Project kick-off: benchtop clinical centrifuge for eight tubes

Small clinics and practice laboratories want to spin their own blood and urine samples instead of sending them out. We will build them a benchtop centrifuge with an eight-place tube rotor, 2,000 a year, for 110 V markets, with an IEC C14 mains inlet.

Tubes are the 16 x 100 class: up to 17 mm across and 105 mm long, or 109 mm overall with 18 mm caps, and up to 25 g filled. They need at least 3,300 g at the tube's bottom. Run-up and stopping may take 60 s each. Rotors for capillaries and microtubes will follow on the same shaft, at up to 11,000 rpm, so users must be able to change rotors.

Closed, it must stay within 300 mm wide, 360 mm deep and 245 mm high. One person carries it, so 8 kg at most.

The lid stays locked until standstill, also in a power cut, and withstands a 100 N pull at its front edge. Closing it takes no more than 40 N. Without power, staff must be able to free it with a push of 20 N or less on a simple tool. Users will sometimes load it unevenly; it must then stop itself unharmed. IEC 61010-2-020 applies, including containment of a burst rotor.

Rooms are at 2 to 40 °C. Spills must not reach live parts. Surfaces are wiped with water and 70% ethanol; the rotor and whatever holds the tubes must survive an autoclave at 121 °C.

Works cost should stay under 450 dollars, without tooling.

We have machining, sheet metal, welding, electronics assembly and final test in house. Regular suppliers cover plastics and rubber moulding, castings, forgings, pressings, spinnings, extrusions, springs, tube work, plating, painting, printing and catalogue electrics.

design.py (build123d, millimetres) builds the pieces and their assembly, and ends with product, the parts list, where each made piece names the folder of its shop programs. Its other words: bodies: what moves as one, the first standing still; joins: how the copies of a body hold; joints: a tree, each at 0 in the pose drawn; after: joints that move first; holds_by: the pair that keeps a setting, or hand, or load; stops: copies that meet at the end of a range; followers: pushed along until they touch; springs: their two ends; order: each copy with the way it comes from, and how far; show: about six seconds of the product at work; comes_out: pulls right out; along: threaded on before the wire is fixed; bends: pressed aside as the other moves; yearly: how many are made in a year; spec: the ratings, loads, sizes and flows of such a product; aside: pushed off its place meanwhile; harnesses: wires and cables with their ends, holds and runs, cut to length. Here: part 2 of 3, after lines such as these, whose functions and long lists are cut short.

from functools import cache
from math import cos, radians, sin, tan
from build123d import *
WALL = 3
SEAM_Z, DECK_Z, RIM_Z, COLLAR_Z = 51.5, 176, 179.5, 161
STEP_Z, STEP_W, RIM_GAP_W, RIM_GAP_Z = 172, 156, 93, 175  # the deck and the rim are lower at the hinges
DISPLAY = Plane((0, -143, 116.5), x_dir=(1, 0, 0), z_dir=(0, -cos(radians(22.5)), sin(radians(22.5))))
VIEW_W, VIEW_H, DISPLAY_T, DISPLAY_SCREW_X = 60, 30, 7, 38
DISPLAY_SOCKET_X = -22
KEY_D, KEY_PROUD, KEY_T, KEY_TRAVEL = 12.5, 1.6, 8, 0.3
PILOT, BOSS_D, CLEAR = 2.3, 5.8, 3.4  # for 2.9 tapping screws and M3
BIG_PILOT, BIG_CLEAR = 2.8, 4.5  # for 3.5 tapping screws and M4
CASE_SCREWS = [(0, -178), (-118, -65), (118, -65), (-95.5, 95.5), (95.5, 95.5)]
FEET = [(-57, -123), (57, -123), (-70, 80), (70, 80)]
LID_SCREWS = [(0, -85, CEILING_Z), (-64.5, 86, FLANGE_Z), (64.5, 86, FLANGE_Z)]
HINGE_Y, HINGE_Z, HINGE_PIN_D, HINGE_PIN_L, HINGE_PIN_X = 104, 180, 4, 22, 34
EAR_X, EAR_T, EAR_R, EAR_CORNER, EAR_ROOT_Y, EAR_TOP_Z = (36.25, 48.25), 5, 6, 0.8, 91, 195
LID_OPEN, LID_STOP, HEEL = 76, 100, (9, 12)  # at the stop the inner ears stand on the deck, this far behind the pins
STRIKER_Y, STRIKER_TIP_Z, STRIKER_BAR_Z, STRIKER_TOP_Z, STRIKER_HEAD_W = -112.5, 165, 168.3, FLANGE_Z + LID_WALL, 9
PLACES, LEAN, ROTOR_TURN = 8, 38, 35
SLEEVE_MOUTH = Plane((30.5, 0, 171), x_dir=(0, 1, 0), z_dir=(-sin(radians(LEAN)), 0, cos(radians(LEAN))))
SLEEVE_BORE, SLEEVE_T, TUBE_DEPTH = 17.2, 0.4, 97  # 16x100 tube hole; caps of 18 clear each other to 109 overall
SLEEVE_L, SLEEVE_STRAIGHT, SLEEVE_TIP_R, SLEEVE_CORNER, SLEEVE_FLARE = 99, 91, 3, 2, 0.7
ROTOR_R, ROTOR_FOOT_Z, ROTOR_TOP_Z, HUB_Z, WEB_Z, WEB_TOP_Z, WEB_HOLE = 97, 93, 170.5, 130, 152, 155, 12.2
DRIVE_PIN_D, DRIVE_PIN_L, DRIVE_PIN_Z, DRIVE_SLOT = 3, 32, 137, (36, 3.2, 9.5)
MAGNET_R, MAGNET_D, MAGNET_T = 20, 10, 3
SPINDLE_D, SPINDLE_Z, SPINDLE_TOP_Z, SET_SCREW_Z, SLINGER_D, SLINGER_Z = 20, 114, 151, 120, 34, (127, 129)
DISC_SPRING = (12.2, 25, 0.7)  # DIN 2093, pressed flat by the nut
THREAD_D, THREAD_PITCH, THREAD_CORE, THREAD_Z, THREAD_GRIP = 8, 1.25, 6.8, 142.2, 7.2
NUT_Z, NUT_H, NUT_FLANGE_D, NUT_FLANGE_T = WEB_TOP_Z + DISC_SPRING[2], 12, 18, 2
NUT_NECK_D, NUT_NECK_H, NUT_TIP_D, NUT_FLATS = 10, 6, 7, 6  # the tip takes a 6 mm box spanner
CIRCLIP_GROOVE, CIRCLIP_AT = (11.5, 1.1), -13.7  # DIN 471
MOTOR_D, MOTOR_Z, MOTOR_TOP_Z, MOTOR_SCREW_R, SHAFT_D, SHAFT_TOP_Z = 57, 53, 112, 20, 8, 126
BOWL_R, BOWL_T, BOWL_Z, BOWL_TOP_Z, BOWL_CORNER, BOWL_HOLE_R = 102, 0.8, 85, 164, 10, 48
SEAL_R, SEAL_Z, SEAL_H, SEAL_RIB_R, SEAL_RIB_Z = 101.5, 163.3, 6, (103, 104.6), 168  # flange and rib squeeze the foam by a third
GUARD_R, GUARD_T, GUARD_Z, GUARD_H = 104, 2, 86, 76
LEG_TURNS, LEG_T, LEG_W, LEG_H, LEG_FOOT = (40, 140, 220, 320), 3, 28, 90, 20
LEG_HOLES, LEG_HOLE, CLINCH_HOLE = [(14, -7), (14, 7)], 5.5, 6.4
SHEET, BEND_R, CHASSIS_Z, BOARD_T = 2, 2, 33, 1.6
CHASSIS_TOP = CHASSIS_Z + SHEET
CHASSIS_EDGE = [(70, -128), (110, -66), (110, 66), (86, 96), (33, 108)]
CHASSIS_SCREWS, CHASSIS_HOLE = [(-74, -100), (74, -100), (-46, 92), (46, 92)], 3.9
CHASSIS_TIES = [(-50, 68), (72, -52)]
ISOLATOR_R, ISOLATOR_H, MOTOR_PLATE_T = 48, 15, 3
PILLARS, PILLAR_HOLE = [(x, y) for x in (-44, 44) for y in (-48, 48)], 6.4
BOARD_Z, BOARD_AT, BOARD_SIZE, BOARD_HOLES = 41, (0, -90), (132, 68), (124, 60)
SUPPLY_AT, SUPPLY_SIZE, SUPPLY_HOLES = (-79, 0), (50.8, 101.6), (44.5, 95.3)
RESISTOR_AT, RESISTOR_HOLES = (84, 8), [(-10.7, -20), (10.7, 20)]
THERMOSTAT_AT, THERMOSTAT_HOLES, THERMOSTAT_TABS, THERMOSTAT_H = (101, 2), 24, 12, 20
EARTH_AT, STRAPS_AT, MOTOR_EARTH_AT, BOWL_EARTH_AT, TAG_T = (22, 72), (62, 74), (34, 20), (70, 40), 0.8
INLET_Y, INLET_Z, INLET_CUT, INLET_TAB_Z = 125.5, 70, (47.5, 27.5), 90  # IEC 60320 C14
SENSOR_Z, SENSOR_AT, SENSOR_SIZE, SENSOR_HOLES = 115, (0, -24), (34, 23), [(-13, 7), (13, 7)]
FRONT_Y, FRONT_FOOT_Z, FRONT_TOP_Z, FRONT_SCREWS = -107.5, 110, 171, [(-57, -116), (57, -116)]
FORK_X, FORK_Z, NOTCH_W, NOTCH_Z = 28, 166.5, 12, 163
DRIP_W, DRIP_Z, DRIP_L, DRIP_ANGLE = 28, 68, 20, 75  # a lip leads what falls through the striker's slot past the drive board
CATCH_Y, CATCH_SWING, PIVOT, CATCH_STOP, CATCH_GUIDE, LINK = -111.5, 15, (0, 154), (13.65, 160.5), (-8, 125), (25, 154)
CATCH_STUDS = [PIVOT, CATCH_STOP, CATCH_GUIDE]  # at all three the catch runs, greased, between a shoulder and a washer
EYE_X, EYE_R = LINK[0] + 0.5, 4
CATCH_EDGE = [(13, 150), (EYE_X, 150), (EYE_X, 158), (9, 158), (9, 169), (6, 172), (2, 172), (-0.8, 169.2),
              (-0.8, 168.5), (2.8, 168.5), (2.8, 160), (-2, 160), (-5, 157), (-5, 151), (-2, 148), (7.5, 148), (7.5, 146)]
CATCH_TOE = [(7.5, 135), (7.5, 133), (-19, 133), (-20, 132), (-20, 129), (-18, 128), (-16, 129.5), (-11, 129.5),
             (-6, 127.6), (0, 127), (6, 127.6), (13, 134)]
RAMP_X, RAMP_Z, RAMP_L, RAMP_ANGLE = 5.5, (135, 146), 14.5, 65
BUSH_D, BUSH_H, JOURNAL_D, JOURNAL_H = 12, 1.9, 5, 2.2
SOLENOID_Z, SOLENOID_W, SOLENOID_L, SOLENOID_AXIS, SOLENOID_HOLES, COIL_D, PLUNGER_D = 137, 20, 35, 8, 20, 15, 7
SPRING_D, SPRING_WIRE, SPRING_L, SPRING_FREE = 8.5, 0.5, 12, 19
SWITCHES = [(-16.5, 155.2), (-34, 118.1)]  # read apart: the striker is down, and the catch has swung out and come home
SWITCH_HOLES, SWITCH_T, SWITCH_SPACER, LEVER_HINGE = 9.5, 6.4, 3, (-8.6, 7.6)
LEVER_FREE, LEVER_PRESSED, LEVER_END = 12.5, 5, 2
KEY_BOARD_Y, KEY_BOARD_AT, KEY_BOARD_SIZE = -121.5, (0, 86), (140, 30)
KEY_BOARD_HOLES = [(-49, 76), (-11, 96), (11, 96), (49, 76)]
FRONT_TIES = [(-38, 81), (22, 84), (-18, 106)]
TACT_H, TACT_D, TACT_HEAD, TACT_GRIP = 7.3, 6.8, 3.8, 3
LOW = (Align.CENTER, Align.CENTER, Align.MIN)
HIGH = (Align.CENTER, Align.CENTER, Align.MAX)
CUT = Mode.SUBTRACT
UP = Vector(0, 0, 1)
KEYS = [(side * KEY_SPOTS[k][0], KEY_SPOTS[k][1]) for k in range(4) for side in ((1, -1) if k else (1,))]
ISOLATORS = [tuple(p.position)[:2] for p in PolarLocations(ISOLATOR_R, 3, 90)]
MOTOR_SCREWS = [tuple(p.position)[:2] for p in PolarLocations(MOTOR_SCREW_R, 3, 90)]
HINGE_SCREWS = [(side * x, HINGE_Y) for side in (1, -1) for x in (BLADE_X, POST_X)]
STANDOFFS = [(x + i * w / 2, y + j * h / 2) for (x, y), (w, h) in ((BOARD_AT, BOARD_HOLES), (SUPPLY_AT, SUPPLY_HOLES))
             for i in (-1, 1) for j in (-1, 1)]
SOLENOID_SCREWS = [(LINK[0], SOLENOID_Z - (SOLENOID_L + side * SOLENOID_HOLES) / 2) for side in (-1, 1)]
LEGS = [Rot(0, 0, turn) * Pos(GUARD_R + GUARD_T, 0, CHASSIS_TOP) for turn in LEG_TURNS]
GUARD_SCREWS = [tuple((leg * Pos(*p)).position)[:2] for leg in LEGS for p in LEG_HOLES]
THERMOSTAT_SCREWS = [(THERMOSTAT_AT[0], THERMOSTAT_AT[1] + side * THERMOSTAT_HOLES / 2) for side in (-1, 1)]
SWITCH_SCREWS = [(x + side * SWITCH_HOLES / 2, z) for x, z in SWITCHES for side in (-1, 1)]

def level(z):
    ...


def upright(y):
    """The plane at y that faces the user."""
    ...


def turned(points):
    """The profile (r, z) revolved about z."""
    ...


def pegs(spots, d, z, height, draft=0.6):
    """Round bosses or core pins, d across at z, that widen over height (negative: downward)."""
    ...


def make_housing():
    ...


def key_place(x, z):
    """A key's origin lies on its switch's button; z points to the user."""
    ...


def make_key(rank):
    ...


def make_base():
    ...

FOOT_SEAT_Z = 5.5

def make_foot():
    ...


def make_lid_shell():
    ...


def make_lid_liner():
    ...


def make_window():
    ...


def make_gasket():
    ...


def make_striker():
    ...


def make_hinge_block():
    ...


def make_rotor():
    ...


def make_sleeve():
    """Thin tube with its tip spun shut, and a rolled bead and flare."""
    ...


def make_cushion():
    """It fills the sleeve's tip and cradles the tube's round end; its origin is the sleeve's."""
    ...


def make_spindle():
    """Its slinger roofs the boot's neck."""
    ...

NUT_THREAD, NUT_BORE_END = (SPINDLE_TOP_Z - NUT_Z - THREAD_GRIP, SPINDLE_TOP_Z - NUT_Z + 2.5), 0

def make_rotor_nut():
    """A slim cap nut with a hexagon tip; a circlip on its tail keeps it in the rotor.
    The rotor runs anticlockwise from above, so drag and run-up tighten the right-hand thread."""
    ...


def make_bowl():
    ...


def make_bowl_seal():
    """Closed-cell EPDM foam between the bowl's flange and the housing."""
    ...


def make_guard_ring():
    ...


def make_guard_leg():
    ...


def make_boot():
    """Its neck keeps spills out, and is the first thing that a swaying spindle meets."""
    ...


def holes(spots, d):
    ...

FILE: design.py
def flange(plane, width, length, angle=90):
    """A bend and its leg. The plane's origin is the middle of the sheet's lower edge, x runs on and y is the side it folds to."""
    r = BEND_R + SHEET / 2
    with BuildPart() as leg:
        with BuildSketch(plane):
            with BuildLine():
                bend = CenterArc((0, BEND_R + SHEET), r, -90, angle)
                PolarLine(bend @ 1, length, angle)
            trace(line_width=SHEET)
        extrude(amount=width / 2, both=True)
    return leg.part


def motor_plate_plan():
    with BuildSketch() as plan:
        Circle(MOTOR_D / 2 + 2)
        with PolarLocations(ISOLATOR_R / 2, 3, 90):
            SlotCenterToCenter(ISOLATOR_R, 18)
        SlotCenterPoint(Vector(MOTOR_EARTH_AT) / 2, MOTOR_EARTH_AT, 16)
        add([holes(ISOLATORS + MOTOR_SCREWS, BIG_CLEAR), holes([MOTOR_EARTH_AT], 4)], mode=CUT)
    return plan.sketch


def make_motor_plate():
    with BuildPart() as plate:
        extrude(motor_plate_plan(), amount=MOTOR_PLATE_T)
    return plate.part


CHASSIS_BEND_Y = INLET_Y - SHEET - BEND_R
RESISTOR_SCREWS = [(RESISTOR_AT[0] + x, RESISTOR_AT[1] + y) for x, y in RESISTOR_HOLES]


def chassis_plan():
    half = [*CHASSIS_EDGE, (CHASSIS_EDGE[-1][0], CHASSIS_BEND_Y)]
    with BuildSketch() as plan:
        Polygon(*half, *[(-x, y) for x, y in half[::-1]], align=None)
        fillet(plan.vertices().filter_by_position(Axis.Y, -200, CHASSIS_BEND_Y - 1), 5)
        add([holes(CHASSIS_SCREWS, CHASSIS_HOLE), holes(ISOLATORS, BIG_CLEAR), holes(PILLARS, PILLAR_HOLE), holes([(0, 0)], 60)], mode=CUT)
        add([holes(STANDOFFS, 4.2), holes([EARTH_AT, STRAPS_AT], 4), holes(GUARD_SCREWS, CLINCH_HOLE)], mode=CUT)
        add(holes(RESISTOR_SCREWS + THERMOSTAT_SCREWS, CLEAR), mode=CUT)
        with Locations(BOARD_AT), GridLocations(0, 14, 1, 4):  # vents; under the mains supply the plate is closed
            SlotOverall(30, 7, mode=CUT)
        for spot, turn in zip(CHASSIS_TIES, (90, 0)):
            with Locations(Location(spot, turn)), GridLocations(7, 0, 2, 1):
                Rectangle(3, 5, mode=CUT)
    return plan.sketch


def make_chassis():
    with BuildPart() as chassis:
        extrude(chassis_plan(), amount=SHEET)
        add(flange(Plane((0, CHASSIS_BEND_Y, 0), (0, 1, 0), (1, 0, 0)), 2 * CHASSIS_EDGE[-1][0], INLET_TAB_Z - CHASSIS_TOP - BEND_R))
        with Locations((0, INLET_Y, INLET_Z - CHASSIS_Z)):
            Box(INLET_CUT[0], 3 * SHEET, INLET_CUT[1], mode=CUT)
    return chassis.part


FRONT_BEND_Z, FRONT_FOOT_W, FRONT_FOOT_L, FRONT_HOLE = FRONT_FOOT_Z - SHEET - BEND_R, 16, 10.5, 3.2


def front_plate_plan():
    outer, inner = (FRONT_SCREWS[1][0] + side * FRONT_FOOT_W / 2 for side in (1, -1))
    half = [(DRIP_W / 2, DRIP_Z), (DRIP_W / 2, 78), (30, 78), (44, 70), (outer, 70), (outer, FRONT_BEND_Z), (inner, FRONT_BEND_Z), (inner, 98),
            (44, 98), (44, 125), (33, 140), (33, FRONT_TOP_Z), (NOTCH_W / 2, FRONT_TOP_Z), (NOTCH_W / 2, NOTCH_Z)]
    with BuildSketch() as plan:
        Polygon(*half, *[(-x, z) for x, z in half[::-1]], align=None)
        fillet(plan.vertices().filter_by(lambda v: round(v.Y) not in (FRONT_BEND_Z, DRIP_Z)), 2)
        add([holes(KEY_BOARD_HOLES, 4.2), holes(SOLENOID_SCREWS, CLEAR), holes(CATCH_STUDS, 3)], mode=CUT)
        with Locations(*FRONT_TIES), GridLocations(7, 0, 2, 1):
            Rectangle(3, 5, mode=CUT)
    return plan.sketch


def make_front_plate():
    with BuildPart() as plate:
        extrude(front_plate_plan(), amount=SHEET)
        add(flange(Plane((0, DRIP_Z, 0), (0, -1, 0), (-1, 0, 0)), DRIP_W, DRIP_L, DRIP_ANGLE))
        for x, y in FRONT_SCREWS:
            add(flange(Plane((x, FRONT_BEND_Z, 0), (0, 1, 0), (1, 0, 0)), FRONT_FOOT_W, FRONT_FOOT_L))
            with Locations((x, FRONT_FOOT_Z, FRONT_Y - y)):
                Cylinder(FRONT_HOLE / 2, 3 * SHEET, rotation=(90, 0, 0), mode=CUT)
        extrude(holes(SWITCH_SCREWS, 2), amount=SHEET, mode=CUT)
    return plate.part


def catch_plan():
    with BuildSketch() as plan:
        Polygon((RAMP_X, RAMP_Z[0]), *CATCH_TOE, *CATCH_EDGE, (RAMP_X, RAMP_Z[1]), align=None)
        with Locations((EYE_X, LINK[1])):
            Circle(EYE_R)
            SlotOverall(3.8, 2.3, mode=CUT)
    return plan.sketch


def make_catch():
    """A hook over the striker's bar, an arm for the solenoid, a ramp for the emergency pin and a toe for the second switch."""
    with BuildPart() as catch:
        extrude(catch_plan(), amount=SHEET)
        add(flange(Plane((RAMP_X, sum(RAMP_Z) / 2, 0), (-1, 0, 0), (0, 1, 0)), RAMP_Z[1] - RAMP_Z[0], RAMP_L, RAMP_ANGLE))
        extrude(holes([PIVOT], JOURNAL_D), amount=SHEET, mode=CUT)
    return catch.part


BUSH_BORE, JOURNAL_PLAY = 3.2, 0.06


def make_catch_bush():
    r, top = (JOURNAL_D - JOURNAL_PLAY) / 2, BUSH_H + JOURNAL_H
    return turned([(BUSH_BORE / 2, 0), (BUSH_D / 2, 0), (BUSH_D / 2, BUSH_H), (r, BUSH_H), (r, top), (BUSH_BORE / 2, top)])


def make_catch_spring():
    return washer(SPRING_D - 2 * SPRING_WIRE, SPRING_D, SPRING_L)


# ---- Boards

def bare_board(size, spots):
    with BuildPart() as board:
        Box(*size, BOARD_T, align=LOW)
        extrude(holes(spots, 3.2), amount=BOARD_T, mode=CUT)
    return board.part


DRIVE_BOARD_SPOTS = [(x - BOARD_AT[0], y - BOARD_AT[1]) for x, y in STANDOFFS[:4]]
KEY_BOARD_SPOTS = [(x, z - KEY_BOARD_AT[1]) for x, z in KEY_BOARD_HOLES]


def make_drive_board():
    return bare_board(BOARD_SIZE, DRIVE_BOARD_SPOTS)


def make_key_board():
    return bare_board(KEY_BOARD_SIZE, KEY_BOARD_SPOTS)


def make_sensor_board():
    return bare_board(SENSOR_SIZE, SENSOR_HOLES)


# ---- Bought parts

def screw(d, length):
    across, high = {2: (4, 1.6), 2.2: (4.2, 1.8), 2.9: (5.5, 2.4), 3: (5.6, 2.4), 3.5: (6.6, 2.9), 4: (8, 3.1), 5: (9.5, 3.7), 6: (12, 4.6)}[d]
    return turned([(0, -length), (d / 2, -length), (d / 2, 0), (across / 2, 0), (across / 2, high, high / 2), (0, high)])


def washer(bore, outside, thick):
    return turned([(bore / 2, 0), (outside / 2, 0), (outside / 2, thick), (bore / 2, thick)])


def rod(d, length):
    return washer(0, d, length)


def spring_pin(d, length):
    with BuildPart() as pin:
        add(washer(0.6 * d, d, length))
        Box(d, 0.12 * d, length, align=(Align.MIN, Align.CENTER, Align.MIN), mode=CUT)
    return pin.part


def hexagon(d, length, collar=0, stud=0):
    """A nut; with a collar, a nylon-insert nut; with a stud, a pillar."""
    flats = {3: 5.5, 4: 7, 6: 10}[d]
    with BuildPart() as part:
        with BuildSketch():
            RegularPolygon(flats / 2, 6, major_radius=False)
        extrude(amount=length)
        Cylinder(0.46 * flats, length + collar, align=LOW)
        with Locations((0, 0, length)):
            Hole(d / 2, 10)
        if stud:
            Cylinder(d / 2, stud, align=HIGH)
    return part.part


def make_clinch_nut():
    return turned([(2.5, -0.9), (CLINCH_HOLE / 2, -0.9), (CLINCH_HOLE / 2, 0), (4.35, 0), (4.35, 2), (2.5, 2)])


def make_circlip():
    with BuildPart() as clip:
        with BuildSketch():
            Circle(7.45)
            with Locations((7, 0)):
                RectangleRounded(3.6, 8, 1.5)
                Rectangle(6, 2, mode=CUT)
            add([holes([(0, 0)], CIRCLIP_GROOVE[0]), holes([(7.1, -2.5), (7.1, 2.5)], 1.7)], mode=CUT)
        extrude(amount=1)
    return clip.part


def make_bowl_stud():
    return turned([(0, 0), (2.75, 0), (2.75, TAG_T), (2, TAG_T), (2, TAG_T + 8), (0, TAG_T + 8)])


SENSOR_SCREWS = [(SENSOR_AT[0] + x, SENSOR_AT[1] + y) for x, y in SENSOR_HOLES]


def make_motor():
    with BuildPart() as motor:
        add(turned([(0, MOTOR_Z), (MOTOR_D / 2, MOTOR_Z, 1), (MOTOR_D / 2, MOTOR_TOP_Z, 1), (SHAFT_D / 2 + 0.03, MOTOR_TOP_Z),
                    (SHAFT_D / 2 + 0.03, MOTOR_Z + 5), (0, MOTOR_Z + 5)]))
        add(pegs(MOTOR_SCREWS, 4, MOTOR_Z, 8, 0) + pegs(SENSOR_SCREWS, 3, MOTOR_TOP_Z, -8, 0), mode=CUT)
    return motor.part


def make_motor_shaft():
    with BuildPart() as shaft:
        add(pegs([(0, 0)], SHAFT_D, SHAFT_TOP_Z, MOTOR_Z + 5 - SHAFT_TOP_Z, 0))
        with Locations((SHAFT_D / 2, 0, SHAFT_TOP_Z)):
            Box(1, SHAFT_D, 11, align=HIGH, mode=CUT)
    return shaft.part


def make_isolator_plate():
    return turned([(0, -10), (1.5, -10), (2, -9.5), (2, 0), (7.2, 0), (7.2, 1.5), (0, 1.5)])


def make_isolator_rubber():
    return Pos(0, 0, 1.5) * rod(15, ISOLATOR_H - 3)


def make_supply():
    with BuildPart() as supply:
        add(bare_board(SUPPLY_SIZE, [(x - SUPPLY_AT[0], y - SUPPLY_AT[1]) for x, y in STANDOFFS[4:]]))
        with Locations((0, 0, BOARD_T)):
            with GridLocations(45, 0, 2, 1):
                Box(3, 70, 26, align=LOW)  # heat sinks
            Box(30, 28, 24, align=LOW)  # transformer
            with Locations((-10, 27), (10, 27), (-10, -27), (10, -27)):
                Cylinder(8, 22, align=LOW)
            with GridLocations(0, 90, 1, 2):
                Box(14, 8.5, 9, align=LOW)  # mains and output headers
    return supply.part


def make_brake_resistor():
    with BuildPart() as resistor:
        Box(15, 50, 16, align=LOW)
        chamfer(resistor.edges().filter_by(Axis.Y).group_by(Axis.Z)[-1], 3)
        with Locations(*RESISTOR_HOLES):
            Box(8, 10, 2.5, align=LOW)
            Hole(1.6)
        with Locations((0, 0, 8)):
            Cylinder(1.5, 68, rotation=(90, 0, 0))
    return resistor.part


def make_thermostat():
    with BuildPart() as thermostat:
        with BuildSketch():
            SlotOverall(32, 8, rotation=90)
            with GridLocations(0, THERMOSTAT_HOLES, 1, 2):
                Circle(CLEAR / 2, mode=CUT)
        extrude(amount=0.7)
        Cylinder(8.5, 1.5, align=LOW)
        Cylinder(7.5, 11, align=LOW)
        with GridLocations(0, THERMOSTAT_TABS, 1, 2):
            Box(6.3, 0.8, THERMOSTAT_H, align=LOW)
    return thermostat.part


# The inlet's switch: in each pole a sprung plunger crosses the fulcrum of a contact blade, and snaps the rocker over
ROCKER_AT, ROCKER_TILT, ROCKER_POLES, ROCKER_WELL_W = (0, 14, 2), 9, (-3.5, 3.5), 13
TRUNNION_D, TRUNNION_SPAN, STEM_W, STEM_L = 1, 15, 7, 9.5
CLICK_D, CLICK_L, CLICK_SPRING_D, CLICK_SPRING_WIRE, CLICK_SPRING_L = 3, 6, 2.8, 0.35, 6
CONTACT_L, CONTACT_W, CONTACT_T, CONTACT_TILT = 9, 3.5, 0.6, 12
FULCRUM_DEPTH = ((CLICK_SPRING_L + CLICK_L - CLICK_D / 2) * cos(radians(ROCKER_TILT + CONTACT_TILT)) + CLICK_D / 2) / cos(radians(CONTACT_TILT))
CONTACT_FALL = CONTACT_L / 2 * tan(radians(CONTACT_TILT))
STEM_ROOM = STEM_W * cos(radians(ROCKER_TILT)) + 2 * STEM_L * sin(radians(ROCKER_TILT))  # its walls are the rocker's stops
INLET_TABS = {"live": (-4, 14), "neutral": (4, 14), "earth": (0, -13.5)}


def make_inlet():
    """IEC 60320 C14 inlet with fuse drawer and switch, linked inside; it snaps into 2 mm sheet."""
    with BuildPart() as inlet:
        Box(31, 51.5, 3, align=LOW)
        Box(INLET_CUT[1] - 0.2, INLET_CUT[0] - 0.2, 24, align=HIGH)
        fillet(inlet.edges().filter_by(Axis.Z), 2)
        with BuildSketch(level(3)):
            with Locations((0, -13.5)):
                Polygon((-12.3, -8.3), (12.3, -8.3), (12.3, 3.3), (7.3, 8.3), (-7.3, 8.3), (-12.3, 3.3), align=None)
        extrude(amount=-16.5, mode=CUT)
        with Locations((-7, -15.5, -14), (7, -15.5, -14), (0, -11.5, -14)):
            Box(2, 4, 15.5, align=LOW)
        with Locations(level(-24)), Locations(*INLET_TABS.values()):
            Box(0.8, 4.8, 8, align=HIGH)
        with Locations(ROCKER_AT):
            Box(19.2, ROCKER_WELL_W, 16, mode=CUT)
            Box(STEM_ROOM, ROCKER_WELL_W, 2 * (FULCRUM_DEPTH + CONTACT_T + CONTACT_FALL), mode=CUT)
            Cylinder(TRUNNION_D / 2 + 0.02, TRUNNION_SPAN + 0.2, rotation=(90, 0, 0), mode=CUT)
        with BuildSketch(upright(ROCKER_AT[1])):  # the ridge under the blades
            with Locations((0, ROCKER_AT[2] - FULCRUM_DEPTH - CONTACT_T)):
                Polygon((0, 0), (-CONTACT_L / 2, -CONTACT_FALL), (CONTACT_L / 2, -CONTACT_FALL), align=None)
        extrude(amount=ROCKER_WELL_W / 2, both=True)
        with BuildSketch(level(3)):
            Rectangle(24, 8)
            Rectangle(23, 7, mode=CUT)
        extrude(amount=-1.5, mode=CUT)
        with BuildSketch(Plane.XZ):
            Polygon((13, -SHEET), (13, -9), (14.3, -SHEET), align=None)
            mirror(about=Plane.YZ)
        extrude(amount=4, both=True)
    return inlet.part


def make_rocker():
    with BuildPart() as rocker:
        with BuildSketch(Plane.XZ):
            Polygon((-8.8, 3.2), (-8.2, -3), (8.2, -3), (8.8, 3.2), (0, 1.8), align=None)
            Rectangle(STEM_W, STEM_L, align=(Align.CENTER, Align.MAX))
        extrude(amount=6.45, both=True)
        Cylinder(TRUNNION_D / 2, TRUNNION_SPAN, rotation=(90, 0, 0))
        with Locations(*[(0, y) for y in ROCKER_POLES]):
            Cylinder(CLICK_D / 2 + 0.05, STEM_L, align=HIGH, mode=CUT)
    return rocker.part


def make_rocker_spring():
    return washer(CLICK_SPRING_D - 2 * CLICK_SPRING_WIRE, CLICK_SPRING_D, CLICK_SPRING_L)


def make_rocker_plunger():
    r = CLICK_D / 2
    with BuildPart() as plunger:
        Cylinder(r, CLICK_L - r, align=LOW)
        with Locations((0, 0, CLICK_L - r)):
            Sphere(r)
    return plunger.part


def make_contact_blade():
    """Its origin lies over the fulcrum."""
    with BuildPart() as blade:
        with BuildSketch(Plane.XZ):
            Polygon((0, 0), (0, -CONTACT_T), (CONTACT_L / 2, -CONTACT_T - CONTACT_FALL), (CONTACT_L / 2, -CONTACT_FALL), align=None)
            mirror(about=Plane.YZ)
        extrude(amount=CONTACT_W / 2, both=True)
    return blade.part


def make_display():
    with BuildPart() as display:
        Box(VIEW_W + 3, VIEW_H + 3, DISPLAY_T, align=HIGH)
    return display.part


def make_display_board():
    with BuildPart() as board:
        Box(2 * DISPLAY_SCREW_X + 6, VIEW_H + 3, BOARD_T, align=HIGH)
        with GridLocations(2 * DISPLAY_SCREW_X, 0, 2, 1):
            Hole(1.25)
        with Locations((DISPLAY_SOCKET_X, 2, -BOARD_T)):
            Box(10, 4.5, 6, align=HIGH)
    return board.part


def make_tact_switch():
    with BuildPart() as body:
        Box(12, 12, 3.5, align=LOW)
        with Locations((0, 0, 3.5)):
            Hole(TACT_D / 2 + 0.05, 1.1)
    return body.part


def make_tact_button():
    with BuildPart() as button:
        with Locations((0, 0, TACT_H - TACT_GRIP)):
            Cylinder(TACT_D / 2, 1.6, align=HIGH)
            Box(TACT_HEAD, TACT_HEAD, TACT_GRIP, align=LOW)
    return button.part


def make_solenoid():
    """Its origin is where the plunger leaves the frame."""
    with BuildPart() as frame:
        Box(SOLENOID_W, 2 * SOLENOID_AXIS, SOLENOID_L, align=HIGH)
        with Locations((0, -2.8, -1.5)):
            Box(SOLENOID_W, 2 * SOLENOID_AXIS, SOLENOID_L - 3, align=HIGH, mode=CUT)
        Cylinder(COIL_D / 2, SOLENOID_L, align=HIGH)
        Hole(PLUNGER_D / 2 + 0.05, 27)
        with Locations(*[(0, SOLENOID_AXIS, z - SOLENOID_Z) for _, z in SOLENOID_SCREWS]):
            Cylinder(1.5, 5.4, rotation=(90, 0, 0), mode=CUT)
    return frame.part


def make_plunger():
    eye, r = LINK[1] - SOLENOID_Z, PLUNGER_D / 2
    with BuildPart() as plunger:
        add(turned([(0, -20), (r, -20), (r, SPRING_L), (r + 1.5, SPRING_L), (r + 1.5, SPRING_L + 0.6), (r, SPRING_L + 0.6), (r, eye + 3), (0, eye + 3)]))
        with Locations((0, 0, eye)):
            Cylinder(1, 10, rotation=(90, 0, 0), mode=CUT)
    return plunger.part


def make_microswitch():
    with BuildPart() as case:
        with Locations((0, 2.2)):
            Box(19.8, 10.2, SWITCH_T, align=LOW)
        with GridLocations(SWITCH_HOLES, 0, 2, 1):
            Hole(1.17)
        with Locations((*LEVER_HINGE, 3.2)):
            Cylinder(0.65, 3.8, mode=CUT)
        with Locations((-8, -6, 3.2), (0.8, -6, 3.2), (8, -6, 3.2)):
            Box(0.5, 6.4, 3.2)
    return case.part


def make_switch_lever():
    with BuildPart() as lever:
        Cylinder(0.6, 3.6)
        Box(27, 0.3, 3.6, align=(Align.MIN, Align.CENTER, Align.CENTER))
    return lever.part


# ---- Assembly

LID = Pos(0, HINGE_Y, HINGE_Z) * Rot(-LID_OPEN, 0, 0) * Pos(0, -HINGE_Y, -HINGE_Z)
SPUN = Rot(0, 0, ROTOR_TURN)
INLET = Location(Plane((0, INLET_Y, INLET_Z), x_dir=(0, 0, -1), z_dir=(0, 1, 0)))
FLIP = Rot(180, 0, 0)
ROCKER = INLET * Pos(ROCKER_AT) * Rot(0, -ROCKER_TILT, 0)
CLICKS = [Plane(ROCKER * Pos(0, y) * FLIP) for y in ROCKER_POLES]  # the springs' seats; z points to the blades
FACE_Y = FRONT_Y - SHEET
SOLENOID = Pos(LINK[0], FACE_Y - SOLENOID_AXIS, SOLENOID_Z)


def facing(spot, y):
    """A place at (x, z) and y whose z points to the user."""
    return Pos(spot[0], y, spot[1]) * Rot(90, 0, 0)


SWITCH_PLACES = [facing(SWITCHES[0], FACE_Y - SWITCH_SPACER), facing(SWITCHES[1], FACE_Y)]
LEVERS = [(place * Pos(*LEVER_HINGE, SWITCH_T / 2), angle) for place, angle in zip(SWITCH_PLACES, (LEVER_FREE, LEVER_PRESSED))]
SLEEVES = [Plane(SPUN * place * Location(SLEEVE_MOUTH)) for place in PolarLocations(0, PLACES, 90)]
EARTH_SEATS = [Pos(*EARTH_AT, CHASSIS_TOP), Pos(*STRAPS_AT, CHASSIS_TOP), Pos(*MOTOR_EARTH_AT, MOTOR_Z), Pos(*BOWL_EARTH_AT, BOWL_Z - TAG_T) * FLIP]

if __name__ == "__main__":
    tapping, big_tapping, m3, m3_long, m4 = screw(2.9, 9.5), screw(3.5, 13), screw(3, 6), screw(3, 10), screw(4, 8)
    m3_lock, m4_lock = hexagon(3, 2.4, collar=1.6), hexagon(4, 3.2, collar=1.8)
    sleeve, cushion, block, foot = make_sleeve(), make_cushion(), make_hinge_block(), make_foot()
    keys = [make_key(rank) for rank in range(4)]
    bush_y = FACE_Y - BUSH_H - JOURNAL_H
    switch_heads = [place * Pos(side * SWITCH_HOLES / 2, 0, SWITCH_T + 0.5) for place in SWITCH_PLACES for side in (-1, 1)]
    hinges = [Pos(0, HINGE_Y) * Rot(0, 0, turn) for turn in (0, 180)]
    assembly = Compound(children=[
        Pos() * make_base(),  # Base-1
        *[Pos(*p) * foot for p in FEET],  # Foot
        *[Pos(*p, FOOT_SEAT_Z - 0.8) * washer(4.3, 9, 0.8) for p in FEET],  # Foot washer
        *[Pos(*p, FOOT_SEAT_Z - 0.8) * FLIP * big_tapping for p in FEET],  # Foot screw
        Pos(0, 0, CHASSIS_Z) * make_chassis(),  # Chassis-1
        *[Pos(*p, CHASSIS_TOP) * screw(3.5, 9.5) for p in CHASSIS_SCREWS],  # Chassis screw
        *[Pos(*p, CHASSIS_Z) * washer(3, 4.2, BOARD_Z - CHASSIS_Z) for p in STANDOFFS],  # Standoff
        Pos(*BOARD_AT, BOARD_Z) * make_drive_board(),  # Drive board-1
        Pos(*SUPPLY_AT, BOARD_Z) * make_supply(),  # Power supply-1
        *[Pos(*p, BOARD_Z + BOARD_T) * m3 for p in STANDOFFS],  # Board screw
        Pos(*RESISTOR_AT, CHASSIS_TOP) * make_brake_resistor(),  # Brake resistor-1
        *[Pos(*p, CHASSIS_TOP + 2.5) * m3_long for p in RESISTOR_SCREWS],  # Resistor screw
        *[Pos(*p, CHASSIS_Z) * FLIP * m3_lock for p in RESISTOR_SCREWS],  # Resistor nut
        Pos(*THERMOSTAT_AT, CHASSIS_TOP) * make_thermostat(),  # Thermostat-1
        *[Pos(*p, CHASSIS_TOP + 0.7) * screw(3, 8) for p in THERMOSTAT_SCREWS],  # Thermostat screw
        *[Pos(*p, CHASSIS_Z) * FLIP * m3_lock for p in THERMOSTAT_SCREWS],  # Thermostat nut
        *[seat * Pos(0, 0, -t) * rod(4, 12) for seat, t in zip(EARTH_SEATS, (SHEET, SHEET, MOTOR_PLATE_T))],  # Earth stud
        *[seat * Pos(0, 0, TAG_T) * washer(4.3, 8, 0.8) for seat in EARTH_SEATS],  # Earth washer
        *[seat * Pos(0, 0, TAG_T + 0.8) * hexagon(4, 3.2) for seat in EARTH_SEATS],  # Earth nut
        INLET * make_inlet(),  # Inlet-1
        ROCKER * make_rocker(),  # Rocker-1
        *[Location(seat) * make_rocker_spring() for seat in CLICKS],  # Rocker spring
        *[Location(seat.offset(CLICK_SPRING_L)) * make_rocker_plunger() for seat in CLICKS],  # Rocker plunger
        *[INLET * Pos(ROCKER_AT) * Pos(0, y, -FULCRUM_DEPTH) * make_contact_blade() for y in ROCKER_POLES],  # Contact blade
        *[Pos(*p, CHASSIS_TOP) * make_isolator_rubber() for p in ISOLATORS],  # Isolator
        *[Pos(*p, CHASSIS_TOP) * make_isolator_plate() for p in ISOLATORS],  # Isolator plate
        *[Pos(*p, CHASSIS_TOP + ISOLATOR_H) * FLIP * make_isolator_plate() for p in ISOLATORS],  # Isolator plate
        *[Pos(*p, CHASSIS_Z) * FLIP * m4_lock for p in ISOLATORS],  # Isolator nut
        *[Pos(*p, MOTOR_Z) * m4_lock for p in ISOLATORS],  # Isolator nut
        Pos(0, 0, MOTOR_Z - MOTOR_PLATE_T) * make_motor_plate(),  # Motor plate-1
        Pos() * make_motor(),  # Motor-1
        Pos() * SPUN * make_motor_shaft(),  # Motor shaft-1
        *[Pos(*p, MOTOR_Z - MOTOR_PLATE_T) * FLIP * m4 for p in MOTOR_SCREWS],  # Motor screw
        *[Pos(*p, MOTOR_TOP_Z) * washer(3.2, 6, SENSOR_Z - MOTOR_TOP_Z) for p in SENSOR_SCREWS],  # Spacer
        Pos(*SENSOR_AT, SENSOR_Z) * make_sensor_board(),  # Sensor board-1
        *[Pos(*p, SENSOR_Z + BOARD_T) * m3_long for p in SENSOR_SCREWS],  # Sensor screw
        SPUN * make_spindle(),  # Spindle-1
        SPUN * Pos(SHAFT_D / 2 + 5.5, 0, SET_SCREW_Z) * Rot(0, 90, 0) * rod(4, -6),  # Set screw-1
        SPUN * Pos(-DRIVE_PIN_L / 2, 0, DRIVE_PIN_Z) * Rot(0, 90, 0) * spring_pin(DRIVE_PIN_D, DRIVE_PIN_L),  # Drive pin-1
        *[Pos(*p, CHASSIS_TOP) * hexagon(6, BOWL_Z - CHASSIS_TOP, stud=10) for p in PILLARS],  # Pillar
        *[Pos(*p, CHASSIS_Z) * FLIP * hexagon(6, 5.2, collar=1.8) for p in PILLARS],  # Pillar nut
        Pos(0, 0, GUARD_Z) * make_guard_ring(),  # Guard ring-1
        *[place * make_guard_leg() for place in LEGS],  # Guard leg
        *[Pos(*p, CHASSIS_Z) * FLIP * make_clinch_nut() for p in GUARD_SCREWS],  # Clinch nut
        *[Pos(*p, CHASSIS_TOP + LEG_T) * screw(5, 8) for p in GUARD_SCREWS],  # Guard screw
        Pos() * make_bowl(),  # Bowl-1
        Pos(*BOWL_EARTH_AT, BOWL_Z) * FLIP * make_bowl_stud(),  # Bowl stud-1
        *[Pos(*p, BOWL_Z + BOWL_T) * washer(6.4, 12, 1.6) for p in PILLARS],  # Sealing washer
        *[Pos(*p, BOWL_Z + BOWL_T + 1.6) * screw(6, 10) for p in PILLARS],  # Bowl screw
        Pos(0, 0, SEAL_Z) * make_bowl_seal(),  # Bowl seal-1
        Pos() * make_boot(),  # Boot-1
        SPUN * make_rotor(),  # Rotor-1
        *[SPUN * Pos(0, side * MAGNET_R, HUB_Z) * rod(MAGNET_D, MAGNET_T) for side in (-1, 1)],  # Magnet
        SPUN * Pos(0, 0, NUT_Z) * make_rotor_nut(),  # Rotor nut-1
        SPUN * Pos(0, 0, WEB_TOP_Z) * washer(*DISC_SPRING),  # Disc spring-1
        SPUN * Pos(0, 0, NUT_Z + CIRCLIP_AT) * make_circlip(),  # Circlip-1
        *[Location(mouth) * sleeve for mouth in SLEEVES],  # Sleeve
        *[Location(mouth) * cushion for mouth in SLEEVES],  # Cushion
        Pos() * make_housing(),  # Housing-1
        *[Pos(*p, SEAM_Z - 2) * FLIP * tapping for p in CASE_SCREWS],  # Case screw
        Location(DISPLAY) * make_display(),  # Display-1
        Location(DISPLAY.offset(-DISPLAY_T)) * make_display_board(),  # Display back-1
        *[Location(DISPLAY) * Pos(side * DISPLAY_SCREW_X, 0, -DISPLAY_T - BOARD_T) * FLIP * screw(2.2, 6.5) for side in (-1, 1)],  # Display screw
        facing((0, 0), FRONT_Y) * make_front_plate(),  # Front plate-1
        *[Pos(*p, FRONT_FOOT_Z - SHEET) * FLIP * tapping for p in FRONT_SCREWS],  # Front screw
        *[facing(p, FRONT_Y) * washer(3, 4.2, FRONT_Y - KEY_BOARD_Y) for p in KEY_BOARD_HOLES],  # Long standoff
        facing(KEY_BOARD_AT, KEY_BOARD_Y) * make_key_board(),  # Key board-1
        *[facing(p, KEY_BOARD_Y - BOARD_T) * m3 for p in KEY_BOARD_HOLES],  # Board screw
        *[key_place(*p) * Pos(0, 0, -TACT_H) * make_tact_switch() for p in KEYS],  # Tact switch
        *[key_place(*p) * Pos(0, 0, -TACT_H) * make_tact_button() for p in KEYS],  # Tact button
        key_place(*KEYS[0]) * keys[0],  # Centre key-1
        *[key_place(*p) * keys[1] for p in KEYS[1:3]],  # Inner key
        *[key_place(*p) * keys[2] for p in KEYS[3:5]],  # Middle key
        *[key_place(*p) * keys[3] for p in KEYS[5:]],  # Outer key
        *[facing(p, FRONT_Y) * rod(3, 12) for p in CATCH_STUDS],  # Catch stud
        *[facing(p, FACE_Y) * make_catch_bush() for p in CATCH_STUDS],  # Catch bush
        facing((0, 0), CATCH_Y) * make_catch(),  # Catch-1
        *[facing(p, bush_y) * washer(3.2, BUSH_D, 0.8) for p in CATCH_STUDS],  # Catch washer
        *[facing(p, bush_y - 0.8) * m3_lock for p in CATCH_STUDS],  # Catch nut
        SOLENOID * make_solenoid(),  # Solenoid-1
        SOLENOID * make_plunger(),  # Plunger-1
        SOLENOID * make_catch_spring(),  # Catch spring-1
        facing(LINK, CATCH_Y + 0.5) * spring_pin(2, 10),  # Link pin-1
        *[facing(p, FRONT_Y) * FLIP * screw(3, 4) for p in SOLENOID_SCREWS],  # Solenoid screw
        *[facing(p, FACE_Y) * washer(2.2, 4, SWITCH_SPACER) for p in SWITCH_SCREWS[:2]],  # Switch spacer
        *[place * make_microswitch() for place in SWITCH_PLACES],  # Microswitch
        *[place * Rot(0, 0, angle) * make_switch_lever() for place, angle in LEVERS],  # Switch lever
        *[place * washer(2.1, 4.4, -0.5) for place in switch_heads],  # Spring washer
        *[place * screw(2, 10) for place in switch_heads[2:]],  # Switch screw
        *[place * screw(2, 12) for place in switch_heads[:2]],  # Long switch screw
        *[place * block for place in hinges],  # Hinge block
        *[Pos(*p, STEP_Z - WALL - 0.8) * washer(3.2, 9, 0.8) for p in HINGE_SCREWS],  # Hinge washer

        *[Pos(*p, STEP_Z - WALL - 0.8) * FLIP * m3 for p in HINGE_SCREWS],  # Hinge screw
        *[place * Pos(HINGE_PIN_X, 0, HINGE_Z) * Rot(0, 90, 0) * rod(HINGE_PIN_D, HINGE_PIN_L) for place in hinges],  # Hinge pin
        *[place * Pos(EAR_X[1] + EAR_T / 2 + 0.05, 0, HINGE_Z) * Rot(0, 90, 0) * washer(4.3, 9, 0.5) for place in hinges],  # Wave washer
        LID * make_lid_liner(),  # Lid liner-1
        LID * make_lid_shell(),  # Lid shell-1
        LID * make_window(),  # Window-1
        LID * make_gasket(),  # Gasket-1
        LID * Pos(0, STRIKER_Y) * make_striker(),  # Striker-1
        *[LID * Pos(*p) * FLIP * tapping for p in LID_SCREWS],  # Lid screw
    ])


# ---- The product

def copies(name, *span):
    """Copies 1 to n of a piece, or from one number to another."""
    return [f"{name}-{k}" for k in range(span[0] if len(span) > 1 else 1, span[-1] + 1)]


def made(name, material, finish, **more):
    return {name: {"folder": name.lower().replace(" ", "_"), "material": material, "finish": finish, **more}}


def unit(sold_as, material, finish, grams, **more):
    return {"bought": sold_as, "material": material, "finish": finish, "grams": grams, **more}


def thread(d, start, end, male=False):
    return {"male": male, "d": d, "pitch": {3: 0.5, 4: 0.7, 6: 1, THREAD_D: THREAD_PITCH}[d], "from": start, "to": end}


def put(names, way, travel=40):
    return {"put": [names] if isinstance(names, str) else names, "from": way, "travel": travel}


def on_lid(*point):
    return tuple((LID * Pos(*point)).position)


def end(copy, by, at, out, **more):
    return {"on": copy, "by": by, "at": at, "out": out, **more}


def header(ref, board="Drive board-1", **more):
    return {"board": board, "ref": ref, **more}


def front_tie(k):
    return {"tie": "Front plate-1", "at": facing(FRONT_TIES[k], FACE_Y - 2).position, "along": ABOVE}


def lead(name, after, near, far, way, gauge, cores, amps, **more):
    """A harness between two ends, pin to like pin; cores gives each net's colour."""
    return {"name": name, "after": after, "ends": {"near": near, "far": far}, "runs": [["near", *way, "far"]], **more,
            "wires": [[net, f"near.{k}", f"far.{k}", f"{gauge} {colour}", amps] for k, (net, colour) in enumerate(cores.items(), 1)]}


def act(name, joint, grip, at, by, curve, hold="Base-1"):
    return {"act": name, "joint": joint, "from": curve[0][0], "to": curve[-1][0], "grip": grip, "at": at, "hold": hold, "by": by,
            "curve": curve, "source": "worked"}


ABOVE, BELOW, FRONT, BACK, LEFT, RIGHT = (0, 0, 1), (0, 0, -1), (0, -1, 0), (0, 1, 0), (-1, 0, 0), (1, 0, 0)
WHITE, GREY, BLUE = "#e6e6e3 plastic", "#c9cbc5 plastic", "#93a4bb plastic"
MOTOR = "brushless DC motor 24 V 100 W, 13000 rpm, Hall sensors, thermistor, ball bearings, 57 x 59, shaft 8"
ISOLATOR = "rubber buffer mount 15 x 15 M4, two studs 10 mm"
POWER_ENTRY = "IEC appliance inlet with switch and fuse T 3.15 A, C14, snap-in, 2 mm, wired inside; rocker clicks at 3 N, on springs of 1.4 N/mm, free length 7.5"
LCD = "backlit segment LCD module 5 V 0.3 W, I2C, view 60 x 30"
TACT = "key switch 12 mm square, 7.3 high, square head, clicks at 2.6 N"
PULL = "pull solenoid 24 V, 36 W for 3 s, 10 N at 6 mm, frame 35 x 20 x 16"
MICROSWITCH = "sealed subminiature microswitch IP67 with long lever, 20 x 10, gold contacts 0.1 A, solder"
CATCH_MID = CATCH_Y - SHEET / 2
SHUT, UNLATCHED, WIDE_OPEN = -LID_OPEN, 2 - LID_OPEN, LID_STOP - LID_OPEN  # the act of opening starts at UNLATCHED, clear of the catch
NUT_OFF, NUT_GRIP = 360 * 7, (SPUN * Pos(0, NUT_FLATS / 2, NUT_Z + NUT_H - 3)).position
ROTOR_GRIP = SLEEVES[2].from_local_coords((0, -SLEEVE_BORE / 2, -2))  # a finger hooks into each of two opposite sleeves
KEY_CAPS = {"start": "Centre key-1", "stop": "Inner key-1", "down": "Inner key-2", "open": "Middle key-1", "up": "Middle key-2",
            "pulse": "Outer key-1", "mode": "Outer key-2"}
MAINS_HEADER, DC_HEADER = ((SUPPLY_AT[0], SUPPLY_AT[1] + y, BOARD_Z + BOARD_T + 9) for y in (45, -45))
RESISTOR_ENDS = [end("Brake resistor-1", "solder", (RESISTOR_AT[0] - 1.5, RESISTOR_AT[1] + y, CHASSIS_TOP + 8), LEFT) for y in (-32, 32)]
THERMOSTAT_ENDS = [end("Thermostat-1", "flag 6.3", (THERMOSTAT_AT[0], THERMOSTAT_AT[1] + side * THERMOSTAT_TABS / 2, CHASSIS_TOP + THERMOSTAT_H - 3), LEFT)
                   for side in (-1, 1)]
DISPLAY_SOCKET = DISPLAY.from_local_coords((DISPLAY_SOCKET_X, 2, -DISPLAY_T - BOARD_T - 6))
PHASE_EXIT, HALL_EXIT = (Plane(Rot(0, 0, turn) * facing((0, MOTOR_Z + 9), -MOTOR_D / 2)) for turn in (20, -20))

product = {
    "name": "Benchtop centrifuge with 8-place tube rotor",
    "yearly": 2000,
    "pieces": {
        **made("Housing", "PC-ABS V0", WHITE), **made("Base", "PC-ABS V0", BLUE), **made("Foot", "rubber NBR", "black rubber"),
        **made("Lid shell", "PC-ABS V0", WHITE), **made("Lid liner", "PC-ABS V0", GREY), **made("Window", "PC", "clear"),
        **made("Gasket", "silicone", "#d9d2d2 rubber"), **made("Boot", "rubber EPDM", "black rubber"),
        **made("Centre key", "ABS", BLUE), **made("Inner key", "ABS", BLUE), **made("Middle key", "ABS", BLUE), **made("Outer key", "ABS", BLUE),
        **made("Striker", "zinc", "nickel"), **made("Hinge block", "zinc", "nickel"),
        **made("Rotor", "aluminium 7075-T6", "#24272f anodised"),
        **made("Cushion", "rubber EPDM", "black rubber"), **made("Bowl seal", "foam", "black rubber"),
        **made("Guard ring", "mild steel S235", "zinc steel"), **made("Guard leg", "mild steel S235", "zinc steel"),
        **made("Sleeve", "stainless steel 304", "polished stainless steel"), **made("Bowl", "stainless steel 304", "stainless steel"),
        **made("Spindle", "stainless steel 303", "stainless steel", threads=[thread(THREAD_D, (0, 0, THREAD_Z), (0, 0, SPINDLE_TOP_Z), True)]),
        **made("Rotor nut", "stainless steel 303", "stainless steel", threads=[thread(THREAD_D, *[(0, 0, z) for z in NUT_THREAD])]),
        **made("Chassis", "galvanised steel DX51D", "zinc steel"), **made("Motor plate", "galvanised steel DX51D", "zinc steel"),
        **made("Front plate", "galvanised steel DX51D", "zinc steel"), **made("Catch", "stainless steel 304", "stainless steel"),
        **made("Catch bush", "brass C360", "brass"), **made("Catch spring", "stainless steel 304", "stainless steel"),
        **made("Drive board", "FR4", "green"), **made("Key board", "FR4", "green"), **made("Sensor board", "FR4", "green"),
        "Motor": unit(MOTOR, "aluminium", "black paint", 950, threads=[
            *[thread(4, (*p, MOTOR_Z), (*p, MOTOR_Z + 8)) for p in MOTOR_SCREWS],
            *[thread(3, (*p, MOTOR_TOP_Z), (*p, MOTOR_TOP_Z - 8)) for p in SENSOR_SCREWS]]),
        "Motor shaft": unit(MOTOR, "steel", "steel", 27),
        "Isolator": unit(ISOLATOR, "rubber, 55 shore a", "black rubber", 2.4, flexible=True),
        "Isolator plate": unit(ISOLATOR, "zinc steel", "zinc steel", 2.9, threads=[thread(4, (0, 0, 0), (0, 0, -10), True)]),
        "Power supply": unit("open frame power supply 85-264 V AC to 24 V, 150 W, 102 x 51", "FR4", "aluminium", 190),
        "Brake resistor": unit("aluminium-clad resistor 15 ohm, 50 W while braking", "aluminium", "brass", 30),
        "Thermostat": unit("snap-disc thermostat, opens at 70 C, 10 A, flange holes 24 apart", "phenolic", "black plastic", 6),
        "Inlet": unit(POWER_ENTRY, "pa6", "black plastic", 28), "Rocker": unit(POWER_ENTRY, "pc", "red plastic", 1.5),
        "Rocker plunger": unit(POWER_ENTRY, "pom", "white plastic", 0.05), "Contact blade": unit(POWER_ENTRY, "brass", "silver", 0.15),
        "Rocker spring": unit(POWER_ENTRY, "spring steel", "steel", 0.05),
        "Display": unit(LCD, "glass", "#b4dc14, lit", 25), "Display back": unit(LCD, "FR4", "green", 9),
        "Tact switch": unit(TACT, "pa6", "black plastic", 0.85), "Tact button": unit(TACT, "pom", "grey plastic", 0.2),
        "Solenoid": unit(PULL, "zinc steel", "zinc steel", 48, threads=[
            thread(3, (0, SOLENOID_AXIS, z - SOLENOID_Z), (0, SOLENOID_AXIS - 2.7, z - SOLENOID_Z)) for _, z in SOLENOID_SCREWS]),
        "Plunger": unit(PULL, "nickel-plated steel", "steel", 12),
        "Microswitch": unit(MICROSWITCH, "pbt", "black plastic", 1.6), "Switch lever": unit(MICROSWITCH, "stainless steel 301", "stainless steel", 0.2),
        "Pillar": unit("male-female hexagon standoff M6 x 50 + 10, 10 across flats, steel", "zinc steel", "zinc steel", 34, threads=[
            thread(6, (0, 0, 0), (0, 0, -10), True), thread(6, (0, 0, 50), (0, 0, 40))]),
        "Spacer": unit("round spacer M3 x 3, bore 3.2, outside 6, nylon", "pa6", "white plastic", 0.1),
        "Switch spacer": unit("round spacer M2 x 3, bore 2.2, outside 4, nylon", "pa6", "white plastic", 0.03),
        "Bowl stud": unit("weld stud M4 x 8, ISO 13918 PT, stainless", "stainless steel 304", "stainless steel", 0.9, threads=[
            thread(4, (0, 0, TAG_T), (0, 0, TAG_T + 8), True)]),
        **{name: unit(f"slotted spring pin ISO 8752 {size}, stainless", "stainless steel 301", "stainless steel", grams, flexible=True)
           for name, size, grams in (("Link pin", "2 x 10", 0.15), ("Drive pin", "3 x 32", 1.1))},
        "Disc spring": unit("disc spring DIN 2093 C, 25 x 12.2 x 0.7, 600 N, free height 1.6, stainless", "stainless steel 301", "stainless steel", 2),
        "Circlip": unit("shaft circlip DIN 471 12 x 1, groove 11.5 x 1.1, stainless", "stainless steel 301", "stainless steel", 0.5, flexible=True),
        "Catch washer": unit("penny washer 3.2 x 12 x 0.8, stainless", "stainless steel 304", "stainless steel", 0.7),
        "Spring washer": unit("spring lock washer M2, DIN 127 B, 2.1 x 4.4 x 0.5", "spring steel", "zinc steel", 0.04),
        "Earth washer": unit("toothed lock washer DIN 6798 A 4.3", "spring steel", "zinc steel", 0.2),
        "Wave washer": unit("light wave spring washer 4.3 x 9, free height 1.3, 40 N at 0.55", "stainless steel 301", "stainless steel", 0.1),
        "Hinge washer": unit("large washer ISO 7093 M3", "zinc steel", "zinc steel", 0.4),
        **{name: {"bought": size, "material": "stainless steel 304", "finish": "stainless steel"}  # in and beside the chamber
           for name, size in (("Bowl screw", "ISO7045 M6x10"), ("Lid screw", "TAPPING 2.9x9.5"), ("Hinge pin", "ISO2338 4x22"))},
        **{name: {"bought": size} for size, names in {
            "TAPPING 2.2x6.5": ["Display screw"], "TAPPING 2.9x9.5": ["Case screw", "Front screw"],
            "TAPPING 3.5x9.5": ["Chassis screw"], "TAPPING 3.5x13": ["Foot screw"],
            "ISO7045 M2x10": ["Switch screw"], "ISO7045 M2x12": ["Long switch screw"], "ISO7045 M3x4": ["Solenoid screw"],
            "ISO7045 M3x6": ["Board screw", "Hinge screw"], "ISO7045 M3x10": ["Sensor screw", "Resistor screw"], "ISO7045 M4x8": ["Motor screw"],
            "ISO7045 M3x8": ["Thermostat screw"], "ISO7045 M5x8": ["Guard screw"], "CLINCH M5": ["Clinch nut"],
            "ISO4026 M4x6": ["Set screw"], "ISO7089 M4": ["Foot washer"], "NYLON M6": ["Sealing washer"], "ISO4032 M4": ["Earth nut"],
            "ISO10511 M3": ["Catch nut", "Resistor nut", "Thermostat nut"], "ISO10511 M4": ["Isolator nut"], "ISO7040 M6": ["Pillar nut"],
            "STUD M3x12": ["Catch stud"], "STUD M4x12": ["Earth stud"], "STANDOFF M3x8": ["Standoff"], "STANDOFF M3x14": ["Long standoff"],
            "MAGNET 10x3": ["Magnet"]}.items() for name in names}},
    "bodies": {
        "frame": ["Base-1"],
        "lid": ["Lid liner-1", "Lid shell-1", "Window-1", "Gasket-1", "Striker-1", *copies("Lid screw", 3)],
        "shaft": ["Motor shaft-1", "Spindle-1", "Set screw-1", "Drive pin-1"],
        "rotor": ["Rotor-1", "Disc spring-1", *copies("Magnet", 2), *copies("Sleeve", 2, PLACES), *copies("Cushion", 2, PLACES)],
        "nut": ["Rotor nut-1", "Circlip-1"], "sleeve": ["Sleeve-1", "Cushion-1"], "catch": ["Catch-1"], "plunger": ["Plunger-1", "Link pin-1"],
        "lid lever": ["Switch lever-1"], "catch lever": ["Switch lever-2"], "rocker": ["Rocker-1", *copies("Rocker spring", 2)],
        **{f"click {k}": [f"Rocker plunger-{k}"] for k in (1, 2)},
        **{name: [cap, f"Tact button-{k}"] for k, (name, cap) in enumerate(KEY_CAPS.items(), 1)}},
    "joins": [
        *[[name, "Chassis-1", "press"] for name in copies("Standoff", 8) + copies("Earth stud", 2) + copies("Clinch nut", 8)],
        *[[name, "Front plate-1", "press"] for name in copies("Long standoff", 4) + copies("Catch stud", 3)],
        ["Earth stud-3", "Motor plate-1", "press"], ["Bowl stud-1", "Bowl-1", "weld"],
        *[[name, "Guard ring-1", "weld"] for name in copies("Guard leg", 4)],
        *[[f"Hinge pin-{k}", f"Hinge block-{k}", "press"] for k in (1, 2)],
        *[[name, "Key board-1", "solder"] for name in copies("Tact switch", 7)],
        *[[cap, f"Tact button-{k}", "press"] for k, cap in enumerate(KEY_CAPS.values(), 1)],
        *[[name, "Rotor-1", "glue"] for name in copies("Magnet", 2)],
        # Retaining compound on the motor's shaft, and threadlocker where a screw is shaken and has no lock nut
        ["Spindle-1", "Motor shaft-1", "glue"], ["Set screw-1", "Spindle-1", "glue"],
        *[[name, "Motor-1", "glue"] for name in copies("Motor screw", 3) + copies("Sensor screw", 2)],
        *[[name, "Solenoid-1", "glue"] for name in copies("Solenoid screw", 2)],
        *[[name, pillar, "glue"] for name, pillar in zip(copies("Bowl screw", 4), copies("Pillar", 4))],
        *[[name, f"Hinge block-{k // 2}", "glue"] for k, name in enumerate(copies("Hinge screw", 4), 2)],
        *[[name, "Rotor-1", "rests"] for name in copies("Sleeve", 2, PLACES)],
        *[[name, sleeve, "rests"] for name, sleeve in zip(copies("Cushion", PLACES), copies("Sleeve", PLACES))],
        ["Circlip-1", "Rotor nut-1", "snap"], ["Bowl seal-1", "Housing-1", "glue"],
        ["Drive pin-1", "Spindle-1", "press"], ["Link pin-1", "Plunger-1", "press"], ["Inlet-1", "Chassis-1", "snap"],
        ["Boot-1", "Bowl-1", "snap"], ["Gasket-1", "Lid liner-1", "press"]],  # both are rubber grooves worked on by hand
    "joints": [
        # Both wave washers hold the lid, and only near upright; beyond that it leans on its stop, and lower it sinks onto the catch
        {"name": "lid", "type": "hinge", "on": "frame", "moves": "lid", "at": (0, HINGE_Y, HINGE_Z), "axis": (-1, 0, 0),
         "range": (SHUT, WIDE_OPEN), "holds_by": ["Wave washer-1", "Lid liner-1"]},
        {"name": "rotor", "type": "hinge", "on": "frame", "moves": "shaft", "at": (0, 0, MOTOR_TOP_Z), "axis": ABOVE},
        {"name": "nut", "type": "screw", "on": "shaft", "moves": "nut", "at": (0, 0, NUT_Z), "axis": ABOVE, "pitch": THREAD_PITCH,
         "range": (0, NUT_OFF), "comes_out": True},
        {"name": "lift rotor", "type": "slide", "on": "shaft", "moves": "rotor", "at": (0, 0, HUB_Z), "axis": ABOVE,
         "range": (0, 40), "after": {"nut": NUT_OFF}, "comes_out": True, "holds_by": "hand"},
        {"name": "sleeve", "type": "slide", "on": "rotor", "moves": "sleeve", "at": SLEEVES[0].origin, "axis": SLEEVES[0].z_dir,
         "range": (0, SLEEVE_L), "comes_out": True},
        {"name": "catch", "type": "hinge", "on": "frame", "moves": "catch", "at": (PIVOT[0], CATCH_MID, PIVOT[1]), "axis": BACK, "range": (0, CATCH_SWING)},
        {"name": "plunger", "type": "slide", "on": "frame", "moves": "plunger", "at": SOLENOID.position, "axis": BELOW, "range": (0, 7)},
        *[{"name": name, "type": "hinge", "on": "frame", "moves": name, "at": place.position, "axis": BACK,
           "range": (angle - LEVER_FREE, angle - LEVER_END)} for name, (place, angle) in zip(("lid lever", "catch lever"), LEVERS)],
        {"name": "rocker", "type": "hinge", "on": "frame", "moves": "rocker", "at": ROCKER.position, "axis": (-1, 0, 0), "range": (0, 2 * ROCKER_TILT)},
        *[{"name": f"click {k}", "type": "slide", "on": "rocker", "moves": f"click {k}", "at": seat.origin, "axis": -seat.z_dir, "range": (0, 1)}
          for k, seat in enumerate(CLICKS, 1)],
        *[{"name": name, "type": "slide", "on": "frame", "moves": name, "at": (x, KEY_BOARD_Y - BOARD_T - TACT_H, z), "axis": BACK,
           "range": (0, KEY_TRAVEL)} for name, (x, z) in zip(KEY_CAPS, KEYS)]],
    "stops": [{"joint": "lid", "at": WIDE_OPEN, "between": ["Lid liner-1", "Housing-1"]},
              {"joint": "lid", "at": SHUT, "between": ["Gasket-1", "Housing-1"]},  # it gives 1 more, until the shell meets the deck
              *[{"joint": "catch", "at": at, "between": ["Catch-1", "Catch bush-2"]} for at in (0, CATCH_SWING)],
              *[{"joint": "rocker", "at": at, "between": ["Rocker-1", "Inlet-1"]} for at in (0, 2 * ROCKER_TILT)]],
    "followers": [{"joint": "catch", "between": ["Catch-1", "Striker-1"], "toward": -1},  # on closing; to open, solenoid or pin draws it
                  {"joint": "plunger", "between": ["Plunger-1", "Catch-1"], "toward": -1},  # the link pin ties the two both ways
                  {"joint": "lid lever", "between": ["Switch lever-1", "Striker-1"], "toward": -1},
                  {"joint": "catch lever", "between": ["Switch lever-2", "Catch-1"], "toward": -1},
                  *[{"joint": f"click {k}", "between": [f"Rocker plunger-{k}", f"Contact blade-{k}"], "toward": -1} for k in (1, 2)]],
    "springs": [{"copy": "Catch spring-1", "from": ["frame", SOLENOID.position], "to": ["plunger", SOLENOID.position + UP * SPRING_L]},
                *[{"copy": f"Rocker spring-{k}", "from": ["rocker", seat.origin], "to": [f"click {k}", seat.offset(CLICK_SPRING_L).origin]}
                  for k, seat in enumerate(CLICKS, 1)]],
    "bends": [["Gasket-1", "Housing-1"]],
